We mount 10 inch wafers on tape stretched over thin steel frames, and move them by hand between the mounter, the dicing saw and the die bonder.
We need an open cassette that holds 25 of these frames, is carried by one person, and stands on each machine's lift table while a gripper draws the frames out at the front.

1. Frames: 305 mm over the flats both ways, 325 mm across the round corners, 1.2 to 1.5 mm thick. This outline is provisional, to be confirmed on a sample frame. Nothing may touch the wafer or tape.
2. The lift steps 6.3 mm. The lowest frame rests 12.5 mm above the table. Every shelf must be within 0.2 mm of its height, and its left and right sides level within 0.2 mm.
3. For the gripper, a frame may have 1 to 2.5 mm of total side play. Each side must support at least 4 mm of it along the flats.
4. The table guides take a cassette 316.8 mm wide and 305 mm deep, each within 0.5 mm. Ready for the machine, it may be at most 235 mm high. It may rock 0.2 mm at most.
5. Tilted 30 degrees forward or backward, the full cassette must keep its frames. One gloved hand must free the front with 3 to 15 N. Once open, the front must stay open, within the footprint.
6. A full set of frames weighs up to 8 kg. The empty cassette may weigh 4 kg at most. It is lifted from above, and must take a 300 N pull without permanent bending.
7. Full cassettes must stack without sliding off each other.
8. It works in clean-room air without grease. It is washed in neutral detergent and deionised water, must drain, and is dried at up to 70 °C.
9. Damaged parts must be replaceable with hand tools.
10. We need 300 a year.

---

**What 316.8 mm leaves for the walls**

A frame is 305 mm over its flats. I give it 2 mm of side play, so the groove floors stand 307 mm apart. The guides allow 316.8 mm, which leaves 4.9 mm of wall behind each floor. Grooves 7.6 mm deep then make each side plate 12.5 mm thick. A centred frame has 6.6 mm of shelf on each side, and 5.6 mm when pushed fully across.

The 6.3 mm pitch divides into a 4.8 mm groove and a 1.5 mm rib. Separate shelves would mean fifty heights to set. Grooves milled into one plate are all cut from one zero, so errors don't add up from shelf to shelf. I choose 6063-T6 aluminium, anodised black. At 300 a year milling needs no mould, and the grooves run right through, so they drain.

**Getting a round rim into a groove**

The rib ends carry a 5 mm bevel in plan. The frame's round rim runs closer to the sliding direction than the bevel does, so it first meets the rib at the bevel's inner end. A flare that stopped there would do nothing. Each groove therefore opens 0.5 mm above and below at the mouth and narrows over 25 mm, so 0.4 mm of flare remains at first contact.

At the back, a 10 x 6 mm bar on each plate's rib tips stops the round rim. A centred frame then lies flush with both ends of the plates.

**Holding 80 N of frames with one wire**

Tilted 30 degrees, the full set pushes forward with 80 x sin 30° = 40 N. Friction alone would need a coefficient of tan 30° = 0.58, which steel on anodised aluminium doesn't promise. Something must close the front, yet vanish into the footprint when open.

I use a C of 3 mm stainless wire, pivoted in the right plate, whose upright passes in front of all 25 frames. The simple position is with its arms square to the plate. But there the frames slide 17 mm before they touch it, and then push with 55 N on a 29 mm lever: 1.6 Nm on whatever latches it.

So the gate swings 44 degrees further in, until its arms point almost at the frames' centre. A centred frame now moves only 1.2 mm. The push is 61 N, but its lever about the pivot is 2 mm, or 0.12 Nm. The push goes along the arms into the pivots, and the small rest goes onto a keel under the plate.

A coil spring under the upper tip lifts the whole gate, and the lower arm rises 2 mm into a square notch. The spring rate is about 1.4 N/mm. It is compressed 1 mm when latched, 3 mm at the notch's edge and 3.5 mm when pressed home, so a thumb frees the gate with 4.3 to 5 N. A second notch holds it parked, with its upright flush in a channel in the outer face. That channel leaves 1.6 mm of wall behind the grooves. The plate has a second channel behind it.

**A grip that disappears**

Side grips are out, because 4.9 mm of wall has no room for fingers. A fixed grip on top needs about 34 mm for the hand and 10 mm for itself. Above a bridge that ends at 204 mm it would reach 248 mm, over the 235 mm limit, and it would block stacking.

Two U-shaped handles therefore fold flat into a bridge between the plates. Raised, they lean about 27 degrees past upright and come together as one grip over the middle. Folded, they lie 1.5 mm below the plates' top edges.

A large gloved hand is about 100 mm across the knuckles. With 78.5 mm between the legs, not all four fingers would fit, and the loaded cassette could drop onto someone's feet. The legs therefore stand 120.5 mm apart, which leaves 113.5 mm of straight grip between the rounded corners. The bridge is 147 mm wide to take them.

Loaded, the cassette weighs 3.4 + 8 = 11.4 kg, or 112 N. I size for 350 N, about three times that. Each handle lifts 175 N, which is 175 / cos 27° = 196 N along its legs:

- **Grip:** bending across the slotted section (45 MPa) plus bending of the strip beside a slot (45 MPa) gives just over 90 MPa. The alloy yields at about 170 MPa.
- **Pivot pins:** 98 N each over two shear planes of 7.3 mm² is 7 MPa.
- **Bridge:** it is weakest where the grips lie, with only a thin floor and two rails. There 175 N x 81 mm on a section modulus of 310 mm³ gives 46 MPa.

The load doesn't hang on the bridge screws. The bridge's floor runs on 3 mm under each plate's top band as a tongue, and lifts the plate directly.

**Making and buying the pieces**

- **Plates, bridge and handles** are milled from flat bar. This asks for round inside corners and gaps wider than the cutter.
- **Crossbars and stop bars** are sawn from bar, milled to length and tapped. The crossbars also get 2.5 mm rounded edges and bottom in mortises in the plates, so their length and the bridge's set the side play.
- **The gate** is bent from drawn wire with four equal bends, and passivated.
- **Bought:** stainless M3 and M4 screws, 5 x 12 mm stacking pins and 4 x 24 mm coiled spring pins for the handles. The gate spring is coiled to order.

Threads in aluminium engage 8 mm for M4, and 4.8 mm or more for M3.

**Putting it together square**

1. Press a stacking pin into each plate and screw on its stop bar.
2. Lay the handles in the bridge and drive in their pins.
3. Screw the crossbars into the left plate, hook the bridge under its top band and screw it on.
4. Add the right plate. Square everything on a flat table, lift the bridge against both bands and tighten its screws. Then tighten the crossbars' screws from below.
5. Drop in the spring, press the gate's upper tip onto it, then spring the lower tip down and into its hole.

**Check against the brief**

1. Frames: 25 slots, met for the outline given; the sample frame is still to be tried. The shelves reach up to 7.6 mm in under the flats. Tape is stuck to a frame's underside, so whether they touch it isn't shown until its cut edge is measured on that sample.
2. Shelf heights: pitch and first shelf are as asked. The two 0.2 mm limits are to be tested on finished racks.
3. Side play 2 mm, within 1 to 2.5 mm, and support 5.6 mm at worst, against 4 mm: met.
4. Height 210 mm over the stacking pins, against 235 mm: met. The footprint is drawn at 316.8 x 305 mm as asked; its 0.5 mm limits are to be measured on finished racks. Rocking is to be tested.
5. Retention: to be tested. I estimate 440 MPa in the wire, so it must be drawn hard. I also estimate that the upper tip may draw 3.8 mm out of about 5 mm of engagement, which is the thinnest margin here. Backward, the stop bars hold the frames. The spring sets a release of 4.3 to 5 N; friction and the one-handed swing in a glove are to be tested. The second notch keeps the gate parked. Its upright then lies exactly flush with the outer face, with nothing to spare for errors in the bent wire. The parked notch must be turned to set it deeper, into the 0.3 mm that the channel leaves behind it; staying within the footprint is then to be tested.
6. Mass 3.4 kg, against 4 kg: met. Pull of 300 N: met by the stresses above, worked at 350 N.
7. Stacking: met. Pins of 5 mm enter 5.5 mm sockets, and the plates stand on each other.
8. Washing: the grooves are open and the bridge has four drain holes outside the wafer. The gate's upper hole is blind and opens upward, so by itself it would stay full. A 2.5 mm drain leads from it to the plate's outer face, clear of the top groove, and only 0.1 mm of the hole's 11.5 mm depth lies below the drain. How well it empties with the spring and gate in place is to be tested. Materials suit 70 °C; the rest of the drainage is to be tested. No joint needs grease, but the particles that the dry gate and handle pivots shed into clean-room air must still be counted.
9. Hand tools: met for the gate and everything screwed. Each handle pin is levered out from a pocket under the bridge, then pulled with pliers. The stacking pins are pressed into blind holes and must be drawn by the 5 mm that stands proud. Both are to be tested.
10. 300 a year: no piece needs a mould, but 25 racks a month also take machine time. The hours per rack must be worked out and set against the shop's capacity before I can call this met.

I accept some trade-offs. The rack isn't rated for carrying with its mouth straight down. A frame lying more than about 0.4 mm toward the gate is nudged back across as the gate locks. The gate needs about 26 mm in front and 35 mm beside the rack while it swings.

design.py (build123d, millimetres) builds the pieces and their assembly, and ends with product, the parts list, where each made piece names the folder of its shop programs. Its other words: bodies: what moves as one, the first standing still; joins: how the copies of a body hold; joints: a tree, each at 0 in the pose drawn; after: joints that move first; holds_by: the pair that keeps a setting, or hand, or load; flexible: thin and springy; stops: copies that meet at the end of a range; springs: their two ends; order: each copy with the way it comes from, and how far; show: about six seconds of the product at work; carries: the load of its use; yearly: how many are made in a year; spec: the ratings, loads, sizes and flows of such a product; turn: leaves its place by turning.

FILE: design.py
"""Wafer frame cassette, 25 slots. Frames go in from the front (-y); the right plate carries the gate."""
from math import asin, atan, degrees, sqrt

from build123d import *


WIDTH, DEPTH, HEIGHT = 316.8, 305, 205
FRONT, REAR = -DEPTH / 2, DEPTH / 2
ALLOY = "aluminium 6063-T6"

# Screws: ISO 4762 M4 and ISO 10642 M3, with their holes
M4, M4_CORE, M4_HEAD, M4_KEY, M4_CLEAR, M4_CBORE, M4_CBORE_DEPTH = 4, 3.3, 7, 3, 4.5, 8, 4.5
M3, M3_CORE, M3_HEAD, M3_KEY, M3_CLEAR, M3_CSINK = 3, 2.5, 6.72, 2, 3.4, 7.3
M3_SUNK = (M3_CSINK - M3_HEAD) / 2
BRIDGE_SCREW_L, STOP_SCREW_L, BAR_SCREW_L = 16, 18, 8

# The 10 inch film frame is a custom size, between the standard 276 and 380 over the flats; its outline is assumed
WAFER, FRAME_FLATS, FRAME_D, FRAME_PLAY = 250, 305, 325, 2

# Side plates. The ribs are milled with parallel flanks and have no taper toward their tips
SLOTS, PITCH, FIRST_SHELF, SLOT_W, SLOT_DEPTH = 25, 6.3, 12.5, 4.8, 7.6
SLOT_Z = [FIRST_SHELF + SLOT_W / 2 + i * PITCH for i in range(SLOTS)]
SPAN = FRAME_FLATS + FRAME_PLAY - 2 * SLOT_DEPTH
PLATE_T = (WIDTH - SPAN) / 2
PLATE_X = (SPAN + PLATE_T) / 2
LEAD_IN, OUTER_CHAMFER = 5, 1
FLARE, FLARE_L = 0.5, 25  # it runs well past the bevel, where a frame's round rim first meets a rib
RECESS_Z, RECESS_W = 188, 12  # wide groove under the top band
SCORE_DEPTH = 0.5  # vee line along the bottom band, level with the crossbars
STACK_PIN_D, STACK_PIN_PROUD, STACK_PIN_Y = 5, 5, 6
STACK_PIN_L, PIN_HOLE, PIN_PILOT, PIN_PILOT_DEPTH = 12, 4.97, 4.8, 8  # ISO 2338 pin, pressed into a reamed hole
SOCKET_D, SOCKET_DEPTH = 5.5, 7  # takes the pin of the cassette below
STACK_PIN_IN = STACK_PIN_L - STACK_PIN_PROUD

# Gate. A spring lifts its lower arm into a square notch, locked or parked; a thumb on the upper arm presses it out
WIRE_D, WIRE_BEND, GATE_REACH, GATE_Y, GATE_TOP, GATE_BOTTOM = 3, 4, 40, -137, 184.5, 2
UPPER_TIP, LOWER_TIP, TIP_CHAMFER = 11, 7.3, 0.2
GATE_HOLE, UPPER_HOLE_DEPTH, LOWER_HOLE_DEPTH = 3.2, 11.5, 8  # both are closed to the slots
UPPER_CSINK, LOWER_CSINK, NOTCH_RAMP = 3.8, 7.8, 2.5  # room for the bends of the wire
NOTCH_DEPTH, GATE_PRESS, NOTCH_RUN_OUT = 2, 0.5, 8  # pressed home, the arm passes GATE_PRESS clear of the nose
GATE_SEAT = GATE_TOP - UPPER_TIP

# Nose of the right plate. The lower arm swings under SWING_Z, and the deeper keel behind it is its stop at both ends
STEP_Y, NOSE_TOP, KEEL_Z = -76, 181, 1.5
SWING_Z = GATE_BOTTOM + WIRE_D / 2
CHANNEL_W, CHANNEL_DEPTH = 6, 3.3
CHANNEL_Y = (GATE_Y + GATE_REACH - WIRE_BEND + CHANNEL_W / 2, STEP_Y - CHANNEL_W / 2)  # the gate parks in the front one
PAST_CENTRE = 2  # locked, the arms point just behind the frames' centre, so frames push the lower one against the keel
GATE_LOCKED = degrees(atan(GATE_Y / PLATE_X)) - PAST_CENTRE
GATE_PARKED = 270 - degrees(asin((PLATE_T - WIRE_D) / 2 / GATE_REACH))  # the upright lies flush with the outer face

# Gate spring, under the upper tip: 1.4 N latched, 5 N pressed home
SPRING_D, SPRING_WIRE, SPRING_COILS, SPRING_FREE = 2.9, 0.35, 5.5, 7
SPRING_Z = NOSE_TOP - UPPER_HOLE_DEPTH
SPRING_L = GATE_SEAT - SPRING_Z
GATE_DRAIN_D = 2.5  # from just above the spring's seat to the outer face, clear of the top slot
GATE_DRAIN_Z = SPRING_Z + GATE_DRAIN_D / 2 + 0.1

# Bridge
BRIDGE_W, BRIDGE_T, BRIDGE_Z, RAIL_T = 147, 12, 192, 4  # wide enough for a large gloved hand between the legs
FLOOR_T, LANE_FLOOR_T = 2.5, 2  # the grips rest on the floor, the legs swing clear of their lanes
BLOCK_W, BLOCK_R, BLOCK_Y, MID_BLOCK_END, END_BLOCK_START = 20, 1.5, 50, 66, 96
LANE_IN, LANE_OUT = BLOCK_Y + BLOCK_W / 2, BRIDGE_W / 2 - RAIL_T
TONGUE = 3  # the lanes' floor runs on under each plate's top band, to level the plate and carry it
DRAIN_D, DRAIN_X = 4, 142  # for wash water, at the ends of the lanes
AXIS_Z = 199  # bridge screws and handle pivots
BRIDGE_THREAD, BRIDGE_DRILL = 11, 14  # depths
PIVOT_X, PIVOT_D, PIVOT_CSINK = 30, 4, 5
PIVOT_L, PIVOT_WALL, PIVOT_TAPER = 24, 0.7, 1.1  # ISO 8750 coiled spring pin
PIVOT_SUNK = (PIVOT_CSINK - PIVOT_D) / 2
PIVOT_HOLE_DEPTH = PIVOT_SUNK + PIVOT_L
PRY_D, PRY_DEPTH = 8, 10  # each pin ends in a pocket, open below, from which it is levered out
PRY_Y = BRIDGE_W / 2 - PIVOT_HOLE_DEPTH

# Handles
HANDLE_REACH, HANDLE_T, GRIP_W, HANDLE_CORNER, HANDLE_INNER_CORNER, HEEL_R = 56, 9, 10, 5, 3.5, 4
LEG_PLAY, HANDLE_HOLE = 0.25, 4.4  # the hole passes the pin at its free size
LEG_IN, LEG_OUT = LANE_IN + LEG_PLAY, LANE_OUT - LEG_PLAY
LEG_Y = (LEG_IN + LEG_OUT) / 2
GRIP_SLOT_L, GRIP_SLOT_W, GRIP_SLOT_PITCH = 25, 4, 28  # they go through and drain
DIMPLE_X, DIMPLE_D, DIMPLE_DEPTH = 26, 4, 0.5
HANDLE_CARRY, HANDLE_SWING = 117, 168  # the grips come together; one alone folds over onto the middle blocks

# Crossbars and rear stops
BAR_W, BAR_T, BAR_R, BAR_Z, BAR_Y = 18, 6, 2.5, 6.5, (-31, 129)
MORTISE_DEPTH, MORTISE_PLAY = 10, 0.4  # the bars bottom in their mortises and are screwed from below
BAR_L = SPAN + 2 * MORTISE_DEPTH
STOP_W, STOP_T, STOP_END = 10, 6, 10
STOP_Y = sqrt((FRAME_D / 2) ** 2 - (SPAN / 2 - STOP_T) ** 2) + STOP_W / 2  # pushed home, a frame lies within the plates
STOP_SCREW_Z = (SLOT_Z[0], SLOT_Z[-2])  # both sides alike
STOP_HOLES = STOP_SCREW_Z[1] - STOP_SCREW_Z[0]
STOP_L = STOP_HOLES + 2 * STOP_END

SIDES = (-1, 1)
ON_BASE = (Align.CENTER, Align.CENTER, Align.MIN)
HANGING = (Align.CENTER, Align.CENTER, Align.MAX)


def slot_outline(z):
    """A frame slot with its flared mouth, as (y, z) corners from the front of its shelf round to the front of its roof."""
    half = [(FRONT, SLOT_W / 2 + FLARE), (FRONT + FLARE_L, SLOT_W / 2), (REAR, SLOT_W / 2)]
    return [(y, z - w) for y, w in half] + [(y, z + w) for y, w in reversed(half)]


def from_below(x, y, z=0):
    return Plane((x, y, z), z_dir=(0, 0, -1))


def on_arm(angle, along=GATE_REACH, across=0):
    """A point in the right plate's plan, measured from the gate's pivot along its arm."""
    return Vector(PLATE_T / 2, GATE_Y) + Vector(-along, across).rotate(Axis.Z, angle)


def side_plate():
    """What both plates share, right-handed: rib tips on x = 0, outer face on x = PLATE_T."""
    outside = Plane.YZ.offset(PLATE_T)
    with BuildPart() as plate:
        with BuildSketch() as plan:
            Rectangle(PLATE_T, DEPTH, align=(Align.MIN, Align.CENTER))
            chamfer(plan.vertices().sort_by_distance((0, FRONT))[0], LEAD_IN)
            chamfer(plan.vertices().sort_by_distance((PLATE_T, FRONT))[0], OUTER_CHAMFER)
        extrude(amount=HEIGHT)
        with BuildSketch(Plane.YZ):
            with Locations([(0, z) for z in SLOT_Z]):
                Polygon(*slot_outline(0), align=None)
            with Locations((0, RECESS_Z)):
                Rectangle(DEPTH, RECESS_W)
        extrude(amount=SLOT_DEPTH, mode=Mode.SUBTRACT)
        with BuildSketch(Plane.XZ):
            with Locations((0, BAR_Z)):
                RegularPolygon(SCORE_DEPTH, 4)
        extrude(amount=DEPTH / 2, both=True, mode=Mode.SUBTRACT)
        with BuildSketch(Plane.YZ):
            with Locations([(y, BAR_Z + MORTISE_PLAY / 2) for y in BAR_Y]):
                RectangleRounded(BAR_W + MORTISE_PLAY, BAR_T + MORTISE_PLAY, BAR_R)
        extrude(amount=MORTISE_DEPTH, mode=Mode.SUBTRACT)
        with Locations(outside):
            with Locations((-BLOCK_Y, AXIS_Z), (BLOCK_Y, AXIS_Z)):
                CounterBoreHole(M4_CLEAR / 2, M4_CBORE / 2, M4_CBORE_DEPTH, PLATE_T)
            with Locations([(STOP_Y, z) for z in STOP_SCREW_Z]):
                CounterSinkHole(M3_CLEAR / 2, M3_CSINK / 2, PLATE_T, 90)
        with Locations([from_below(PLATE_T / 2, y) for y in BAR_Y]):
            CounterSinkHole(M3_CLEAR / 2, M3_CSINK / 2, BAR_Z, 90)
        with Locations(from_below(PLATE_T / 2, STACK_PIN_Y)):
            Hole(SOCKET_D / 2, SOCKET_DEPTH)
        with Locations((PLATE_T / 2, STACK_PIN_Y, HEIGHT)):
            Hole(PIN_HOLE / 2, STACK_PIN_IN)
            Hole(PIN_PILOT / 2, PIN_PILOT_DEPTH)
    return plate.part


def make_left_plate():
    return side_plate().mirror(Plane.YZ)


def make_right_plate():
    blank = side_plate()
    pivot, locked, parked = on_arm(0, 0), on_arm(GATE_LOCKED), on_arm(GATE_PARKED)
    roof = SWING_Z + NOTCH_DEPTH
    with BuildPart() as plate:
        add(blank)
        with BuildSketch(Plane.YZ):
            with Locations((FRONT, NOSE_TOP)):
                Rectangle(STEP_Y - FRONT, HEIGHT - NOSE_TOP, align=Align.MIN)
            with Locations((FRONT, 0)):
                Rectangle(STEP_Y - FRONT, KEEL_Z, align=Align.MIN)
        extrude(amount=PLATE_T, mode=Mode.SUBTRACT)
        with BuildSketch():
            with Locations([(PLATE_T - CHANNEL_DEPTH / 2, y) for y in CHANNEL_Y]):
                Rectangle(CHANNEL_DEPTH, CHANNEL_W)
        extrude(amount=HEIGHT, mode=Mode.SUBTRACT)
        with BuildSketch():
            Polygon(pivot, locked, (locked.X, FRONT), (PLATE_T, FRONT), (PLATE_T, parked.Y), parked, align=None)
        extrude(amount=SWING_Z, mode=Mode.SUBTRACT)
        with BuildSketch(), Locations(parked):
            Rectangle(WIRE_D, NOTCH_RUN_OUT, align=(Align.MIN, Align.MAX))
        extrude(amount=roof, mode=Mode.SUBTRACT)
        for angle in (GATE_LOCKED, GATE_PARKED):
            with BuildSketch(Plane(pivot, x_dir=on_arm(angle) - pivot, z_dir=on_arm(angle, 0, 1) - pivot)):
                Polygon((0, 0), (GATE_REACH, 0), (GATE_REACH, roof), (NOTCH_RAMP, roof), (0, roof + NOTCH_DEPTH), align=None)
            extrude(amount=GATE_HOLE / 2, both=True, mode=Mode.SUBTRACT)
            ramp = pivot - on_arm(angle, NOTCH_RAMP) + (0, 0, NOTCH_DEPTH)  # rounded like the bend that lies in it
            with BuildSketch(Plane.XY.offset(roof)), Locations(on_arm(angle, NOTCH_RAMP)):
                Circle(GATE_HOLE / 2)
            extrude(amount=ramp.length, dir=ramp.normalized(), mode=Mode.SUBTRACT)
        with Locations((pivot.X, pivot.Y, NOSE_TOP)):
            CounterSinkHole(GATE_HOLE / 2, UPPER_CSINK / 2, UPPER_HOLE_DEPTH, 90)
        with Locations(Plane((PLATE_T, pivot.Y, GATE_DRAIN_Z), z_dir=(1, 0, 0))):
            Hole(GATE_DRAIN_D / 2, PLATE_T / 2)
        with Locations(from_below(pivot.X, pivot.Y, SWING_Z)):
            CounterSinkHole(GATE_HOLE / 2, LOWER_CSINK / 2, LOWER_HOLE_DEPTH, 90)
    return plate.part


def make_bridge():
    axis_z = AXIS_Z - BRIDGE_Z
    with BuildPart() as bridge:
        Box(SPAN, BRIDGE_W, BRIDGE_T, align=ON_BASE)
        Box(SPAN + 2 * TONGUE, BRIDGE_W, LANE_FLOOR_T, align=ON_BASE)
        with BuildSketch(Plane.XY.offset(FLOOR_T)):
            Rectangle(SPAN, 2 * BLOCK_Y - BLOCK_W)
            with GridLocations(MID_BLOCK_END + END_BLOCK_START, 0, 2, 1):
                Rectangle(END_BLOCK_START - MID_BLOCK_END, 2 * LANE_IN)
        extrude(amount=BRIDGE_T, mode=Mode.SUBTRACT)
        with BuildSketch(Plane.XY.offset(LANE_FLOOR_T)):
            with GridLocations(0, 2 * LEG_Y, 1, 2):
                Rectangle(SPAN, LANE_OUT - LANE_IN)
        extrude(amount=BRIDGE_T, mode=Mode.SUBTRACT)
        top_edges = bridge.edges().filter_by(Axis.X).group_by(Axis.Z)[-1]
        fillet(top_edges.filter_by_position(Axis.Y, -LEG_Y, LEG_Y), BLOCK_R)
        with GridLocations(2 * DRAIN_X, 2 * LEG_Y, 2, 2):
            Hole(DRAIN_D / 2)
        with GridLocations(2 * PIVOT_X, 2 * PRY_Y, 2, 2):
            Cylinder(PRY_D / 2, PRY_DEPTH, align=ON_BASE, mode=Mode.SUBTRACT)
        for side in SIDES:
            with Locations([Plane((side * SPAN / 2, y, axis_z), z_dir=(side, 0, 0)) for y in (-BLOCK_Y, BLOCK_Y)]):
                Hole(M4 / 2, BRIDGE_THREAD)
                Hole(M4_CORE / 2, BRIDGE_DRILL)
            with Locations([Plane((x, side * BRIDGE_W / 2, axis_z), z_dir=(0, side, 0)) for x in (-PIVOT_X, PIVOT_X)]):
                CounterSinkHole(PIVOT_D / 2, PIVOT_CSINK / 2, PIVOT_HOLE_DEPTH, 90)
    return bridge.part


def make_handle():
    """Lying flat, with its pivots on the y axis."""
    with BuildPart() as handle:
        with BuildSketch() as plan:
            with Locations((-HANDLE_T / 2, 0)):
                Rectangle(HANDLE_REACH + HANDLE_T / 2, 2 * LEG_OUT, align=(Align.MIN, Align.CENTER))
            Rectangle(2 * (HANDLE_REACH - GRIP_W), 2 * LEG_IN, mode=Mode.SUBTRACT)
            fillet(plan.vertices().group_by(Axis.X)[1], HANDLE_INNER_CORNER)
            fillet(plan.vertices().group_by(Axis.X)[-1], HANDLE_CORNER)
            with Locations((HANDLE_REACH - GRIP_W / 2, 0)), GridLocations(0, GRIP_SLOT_PITCH, 1, 3):
                SlotOverall(GRIP_SLOT_L, GRIP_SLOT_W, rotation=90, mode=Mode.SUBTRACT)
        extrude(amount=HANDLE_T / 2, both=True)
        fillet(handle.edges().filter_by(Axis.Y).group_by(Axis.X)[0], HEEL_R)
        with Locations(Plane.XZ):
            Hole(HANDLE_HOLE / 2)
        with Locations([(DIMPLE_X, y, HANDLE_T / 2) for y in (-LEG_Y, LEG_Y)]):
            Hole(DIMPLE_D / 2, DIMPLE_DEPTH)
    return handle.part


def make_crossbar():
    with BuildPart() as bar:
        with BuildSketch(Plane.YZ):
            RectangleRounded(BAR_W, BAR_T, BAR_R)
        extrude(amount=BAR_L / 2, both=True)
        with GridLocations(2 * PLATE_X, 0, 2, 1):
            Hole(M3 / 2)
    return bar.part


def make_rear_stop():
    with BuildPart() as stop:
        Box(STOP_L, STOP_W, STOP_T)
        with GridLocations(STOP_HOLES, 0, 2, 1):
            Hole(M3 / 2)
    return stop.part


def make_gate():
    """Its tips lie on the z axis, its arms point to -x."""
    with BuildPart() as gate:
        with BuildLine(Plane.XZ) as path:
            FilletPolyline((0, GATE_SEAT), (0, GATE_TOP), (-GATE_REACH, GATE_TOP), (-GATE_REACH, GATE_BOTTOM),
                           (0, GATE_BOTTOM), (0, GATE_BOTTOM + LOWER_TIP), radius=WIRE_BEND)
        with BuildSketch(Plane.XY.offset(GATE_SEAT)):
            Circle(WIRE_D / 2)
        sweep(path=path.line)
        chamfer(gate.faces().filter_by(GeomType.PLANE).edges(), TIP_CHAMFER)
    return gate.part


def make_gate_spring():
    with BuildPart() as spring:
        Cylinder(SPRING_D / 2, SPRING_L, align=ON_BASE)
        Hole(SPRING_D / 2 - SPRING_WIRE)
    return spring.part


def make_stacking_pin():
    with BuildPart() as pin:
        Cylinder(STACK_PIN_D / 2, STACK_PIN_L, align=ON_BASE)
        chamfer(pin.edges().filter_by(GeomType.CIRCLE), STACK_PIN_D / 10)
    return pin.part


def make_pivot_pin():
    with BuildPart() as pin:
        Cylinder(PIVOT_D / 2, PIVOT_L, align=HANGING)
        chamfer(pin.edges().filter_by(GeomType.CIRCLE), PIVOT_TAPER, PIVOT_WALL / 2)
        Hole(PIVOT_D / 2 - PIVOT_WALL)
    return pin.part


def make_bridge_screw():
    with BuildPart() as screw:
        Cylinder(M4_HEAD / 2, M4, align=ON_BASE)
        chamfer(screw.edges().sort_by(Axis.Z)[-1], M4 / 10)
        Cylinder(M4 / 2, BRIDGE_SCREW_L, align=HANGING)
        with BuildSketch(Plane.XY.offset(M4)):
            RegularPolygon(M4_KEY / 2, 6, major_radius=False)
        extrude(amount=-M4 / 2, mode=Mode.SUBTRACT)
    return screw.part


def make_countersunk_screw(length):
    with BuildPart() as screw:
        Cone(M3 / 2, M3_HEAD / 2, (M3_HEAD - M3) / 2, align=HANGING)
        Cylinder(M3 / 2, length, align=HANGING)
        with BuildSketch():
            RegularPolygon(M3_KEY / 2, 6, major_radius=False)
        extrude(amount=-M3 / 2, mode=Mode.SUBTRACT)
    return screw.part


if __name__ == "__main__":
    handle, crossbar, rear_stop = make_handle(), make_crossbar(), make_rear_stop()
    stacking_pin, pivot_pin, bridge_screw = make_stacking_pin(), make_pivot_pin(), make_bridge_screw()
    stop_screw, bar_screw = make_countersunk_screw(STOP_SCREW_L), make_countersunk_screw(BAR_SCREW_L)
    assembly = Compound(children=[
        Location((-SPAN / 2, 0, 0)) * make_left_plate(),  # Left plate-1
        Location((SPAN / 2, 0, 0)) * make_right_plate(),  # Right plate-1
        Location((0, 0, BRIDGE_Z)) * make_bridge(),  # Bridge-1
        Location((-PIVOT_X, 0, AXIS_Z), (0, 0, 180)) * handle,  # Handle-1
        Location((PIVOT_X, 0, AXIS_Z)) * handle,  # Handle-2
        Location((PLATE_X, GATE_Y, 0)) * make_gate(),  # Gate-1
        Location((PLATE_X, GATE_Y, SPRING_Z)) * make_gate_spring(),  # Gate spring-1
        *[Location((0, y, BAR_Z)) * crossbar for y in BAR_Y],  # Crossbar
        *[Location((s * (SPAN - STOP_T) / 2, STOP_Y, sum(STOP_SCREW_Z) / 2), (0, s * 90, 0)) * rear_stop for s in SIDES],  # Rear stop
        *[Location((s * PLATE_X, STACK_PIN_Y, HEIGHT - STACK_PIN_IN)) * stacking_pin for s in SIDES],  # Stacking pin
        *[Location((x, s * (BRIDGE_W / 2 - PIVOT_SUNK), AXIS_Z), (-s * 90, 0, 0)) * pivot_pin
          for x in (-PIVOT_X, PIVOT_X) for s in SIDES],  # Pivot pin
        *[Location((s * (WIDTH / 2 - M4_CBORE_DEPTH), y, AXIS_Z), (0, s * 90, 0)) * bridge_screw
          for s in SIDES for y in (-BLOCK_Y, BLOCK_Y)],  # Bridge screw
        *[Location((s * (WIDTH / 2 - M3_SUNK), STOP_Y, z), (0, s * 90, 0)) * stop_screw
          for s in SIDES for z in STOP_SCREW_Z],  # Stop screw
        *[Location((s * PLATE_X, y, M3_SUNK), (180, 0, 0)) * bar_screw
          for s in SIDES for y in BAR_Y],  # Crossbar screw
    ])

ANODISED = {"material": ALLOY, "finish": "black anodised aluminium"}
STAINLESS = {"material": "stainless steel 304", "finish": "stainless steel"}

product = {
    "name": "25-slot wafer frame cassette",
    "yearly": 300,
    "pieces": {
        "Left plate": {"folder": "left_plate", **ANODISED},
        "Right plate": {"folder": "right_plate", **ANODISED},
        "Bridge": {"folder": "bridge", **ANODISED},
        "Handle": {"folder": "handle", **ANODISED},
        "Crossbar": {"folder": "crossbar", **ANODISED},
        "Rear stop": {"folder": "rear_stop", **ANODISED},
        "Gate": {"folder": "gate", **STAINLESS, "flexible": True},  # its arms are sprung apart to fit it
        "Gate spring": {"folder": "gate_spring", **STAINLESS},
        "Stacking pin": {"bought": f"ISO2338 {STACK_PIN_D}x{STACK_PIN_L}", **STAINLESS},
        "Pivot pin": {"bought": f"coiled spring pin ISO 8750 {PIVOT_D} x {PIVOT_L}, standard duty, stainless",
                      "material": "stainless spring steel 301", "finish": "stainless steel", "grams": 1.4},
        "Bridge screw": {"bought": f"ISO4762 M4x{BRIDGE_SCREW_L}", **STAINLESS},
        "Stop screw": {"bought": f"ISO10642 M3x{STOP_SCREW_L}", **STAINLESS},
        "Crossbar screw": {"bought": f"ISO10642 M3x{BAR_SCREW_L}", **STAINLESS},
    },
    "bodies": {"rack": ["Left plate-1"], "gate": ["Gate-1"], "left handle": ["Handle-1"], "right handle": ["Handle-2"]},
    "joins": [["Stacking pin-1", "Left plate-1", "press"], ["Stacking pin-2", "Right plate-1", "press"],
              *[[f"Pivot pin-{n}", "Bridge-1", "press"] for n in (1, 2, 3, 4)]],
    "joints": [
        {"name": "gate", "type": "turn-slide", "on": "rack", "moves": "gate", "at": [PLATE_X, GATE_Y, NOSE_TOP], "axis": [0, 0, 1],
         "range": {"turn": [GATE_LOCKED, GATE_PARKED], "slide": [-GATE_PRESS, NOTCH_DEPTH]}, "after": {"gate.turn": GATE_LOCKED},
         "holds_by": ["Gate-1", "Right plate-1"]},
        {"name": "left handle", "type": "hinge", "on": "rack", "moves": "left handle", "at": [-PIVOT_X, 0, AXIS_Z],
         "axis": [0, 1, 0], "range": [0, HANDLE_SWING], "holds_by": "hand"},
        {"name": "right handle", "type": "hinge", "on": "rack", "moves": "right handle", "at": [PIVOT_X, 0, AXIS_Z],
         "axis": [0, -1, 0], "range": [0, HANDLE_SWING], "holds_by": "hand"},
    ],
    "stops": [
        *[{"joint": "gate.turn", "at": at, "between": ["Gate-1", "Right plate-1"]} for at in (GATE_LOCKED, GATE_PARKED)],
        *[{"joint": "gate.slide", "at": at, "between": ["Gate-1", "Right plate-1"]} for at in (-GATE_PRESS, NOTCH_DEPTH)],
        *[{"joint": "left handle", "at": at, "between": ["Handle-1", "Bridge-1"]} for at in (0, HANDLE_SWING)],
        *[{"joint": "right handle", "at": at, "between": ["Handle-2", "Bridge-1"]} for at in (0, HANDLE_SWING)],
    ],
    "springs": [{"copy": "Gate spring-1", "from": ["rack", [PLATE_X, GATE_Y, SPRING_Z]], "to": ["gate", [PLATE_X, GATE_Y, GATE_SEAT]]}],
    "order": [
        {"put": ["Left plate-1"]},
        {"put": ["Stacking pin-1"], "from": [0, 0, 1], "travel": 15},
        {"put": ["Rear stop-1"], "from": [1, 0, 0], "travel": 20},
        {"put": ["Stop screw-1", "Stop screw-2"], "from": [-1, 0, 0], "travel": 25},
        {"put": ["Crossbar-1", "Crossbar-2"], "from": [1, 0, 0], "travel": 25},
        {"put": ["Crossbar screw-1", "Crossbar screw-2"], "from": [0, 0, -1], "travel": 15},
        {"group": "top", "steps": [
            {"put": ["Bridge-1"]},
            {"put": ["Handle-1", "Handle-2"], "from": [0, 0, 1], "travel": 20},
            {"put": ["Pivot pin-1", "Pivot pin-3"], "from": [0, -1, 0], "travel": 30},
            {"put": ["Pivot pin-2", "Pivot pin-4"], "from": [0, 1, 0], "travel": 30}]},
        {"put": ["@top"], "from": [1, 0, 0], "travel": 25},
        {"put": ["Bridge screw-1", "Bridge screw-2"], "from": [-1, 0, 0], "travel": 25},
        {"group": "right side", "steps": [
            {"put": ["Right plate-1"]},
            {"put": ["Stacking pin-2"], "from": [0, 0, 1], "travel": 15},
            {"put": ["Rear stop-2"], "from": [-1, 0, 0], "travel": 20},
            {"put": ["Stop screw-3", "Stop screw-4"], "from": [1, 0, 0], "travel": 25}]},
        {"put": ["@right side"], "from": [1, 0, 0], "travel": 30},
        {"put": ["Bridge screw-3", "Bridge screw-4"], "from": [1, 0, 0], "travel": 25},
        {"put": ["Crossbar screw-3", "Crossbar screw-4"], "from": [0, 0, -1], "travel": 15},
        {"put": ["Gate spring-1"], "from": [0, 0, 1], "travel": 15},
        {"put": ["Gate-1"], "from": [0, -1, 0], "travel": 30},  # upper tip in first, then the lower is sprung 5.5 down and in
    ],
    "show": [
        {"move": {"gate.slide": -GATE_PRESS, "gate.turn": GATE_PARKED}, "seconds": 1},
        {"move": {"gate.slide": NOTCH_DEPTH}, "seconds": 0.3},
        {"move": {"gate.slide": -GATE_PRESS}, "seconds": 0.3},
        {"move": {"gate.turn": GATE_LOCKED}, "seconds": 1.2},
        {"move": {"gate.slide": NOTCH_DEPTH}, "seconds": 0.3},
        {"move": {"left handle": HANDLE_CARRY, "right handle": HANDLE_CARRY}, "seconds": 1.3},
        {"move": {"left handle": 0, "right handle": 0}, "seconds": 1},
        {"move": {"gate.slide": 0}, "seconds": 0.3},
        {"move": {"gate.turn": 0}, "seconds": 0.4},
    ],
    "carries": [{"on": ["Left plate-1", "Right plate-1"], "newtons": 80}],  # 25 loaded frames, each on its own pair of ribs
    "spec": {
        "size": [WIDTH, DEPTH, HEIGHT + STACK_PIN_PROUD],
        "grams": 3400,
        "wafer": WAFER,
        "range_c": [15, 80],
        "mates": [*[[plate, face] for plate in ("Left plate-1", "Right plate-1")
                    for face in (f"frame slots {WAFER}", "foot on lift table", "stacking socket")],
                  *[[f"Stacking pin-{n}", "stacking pin"] for n in (1, 2)]],
        "loads": [{"on": f"Handle-{n}", "newtons": 175, "way": [0, 0, 1]} for n in (1, 2)],  # they carry this when raised
    },
}
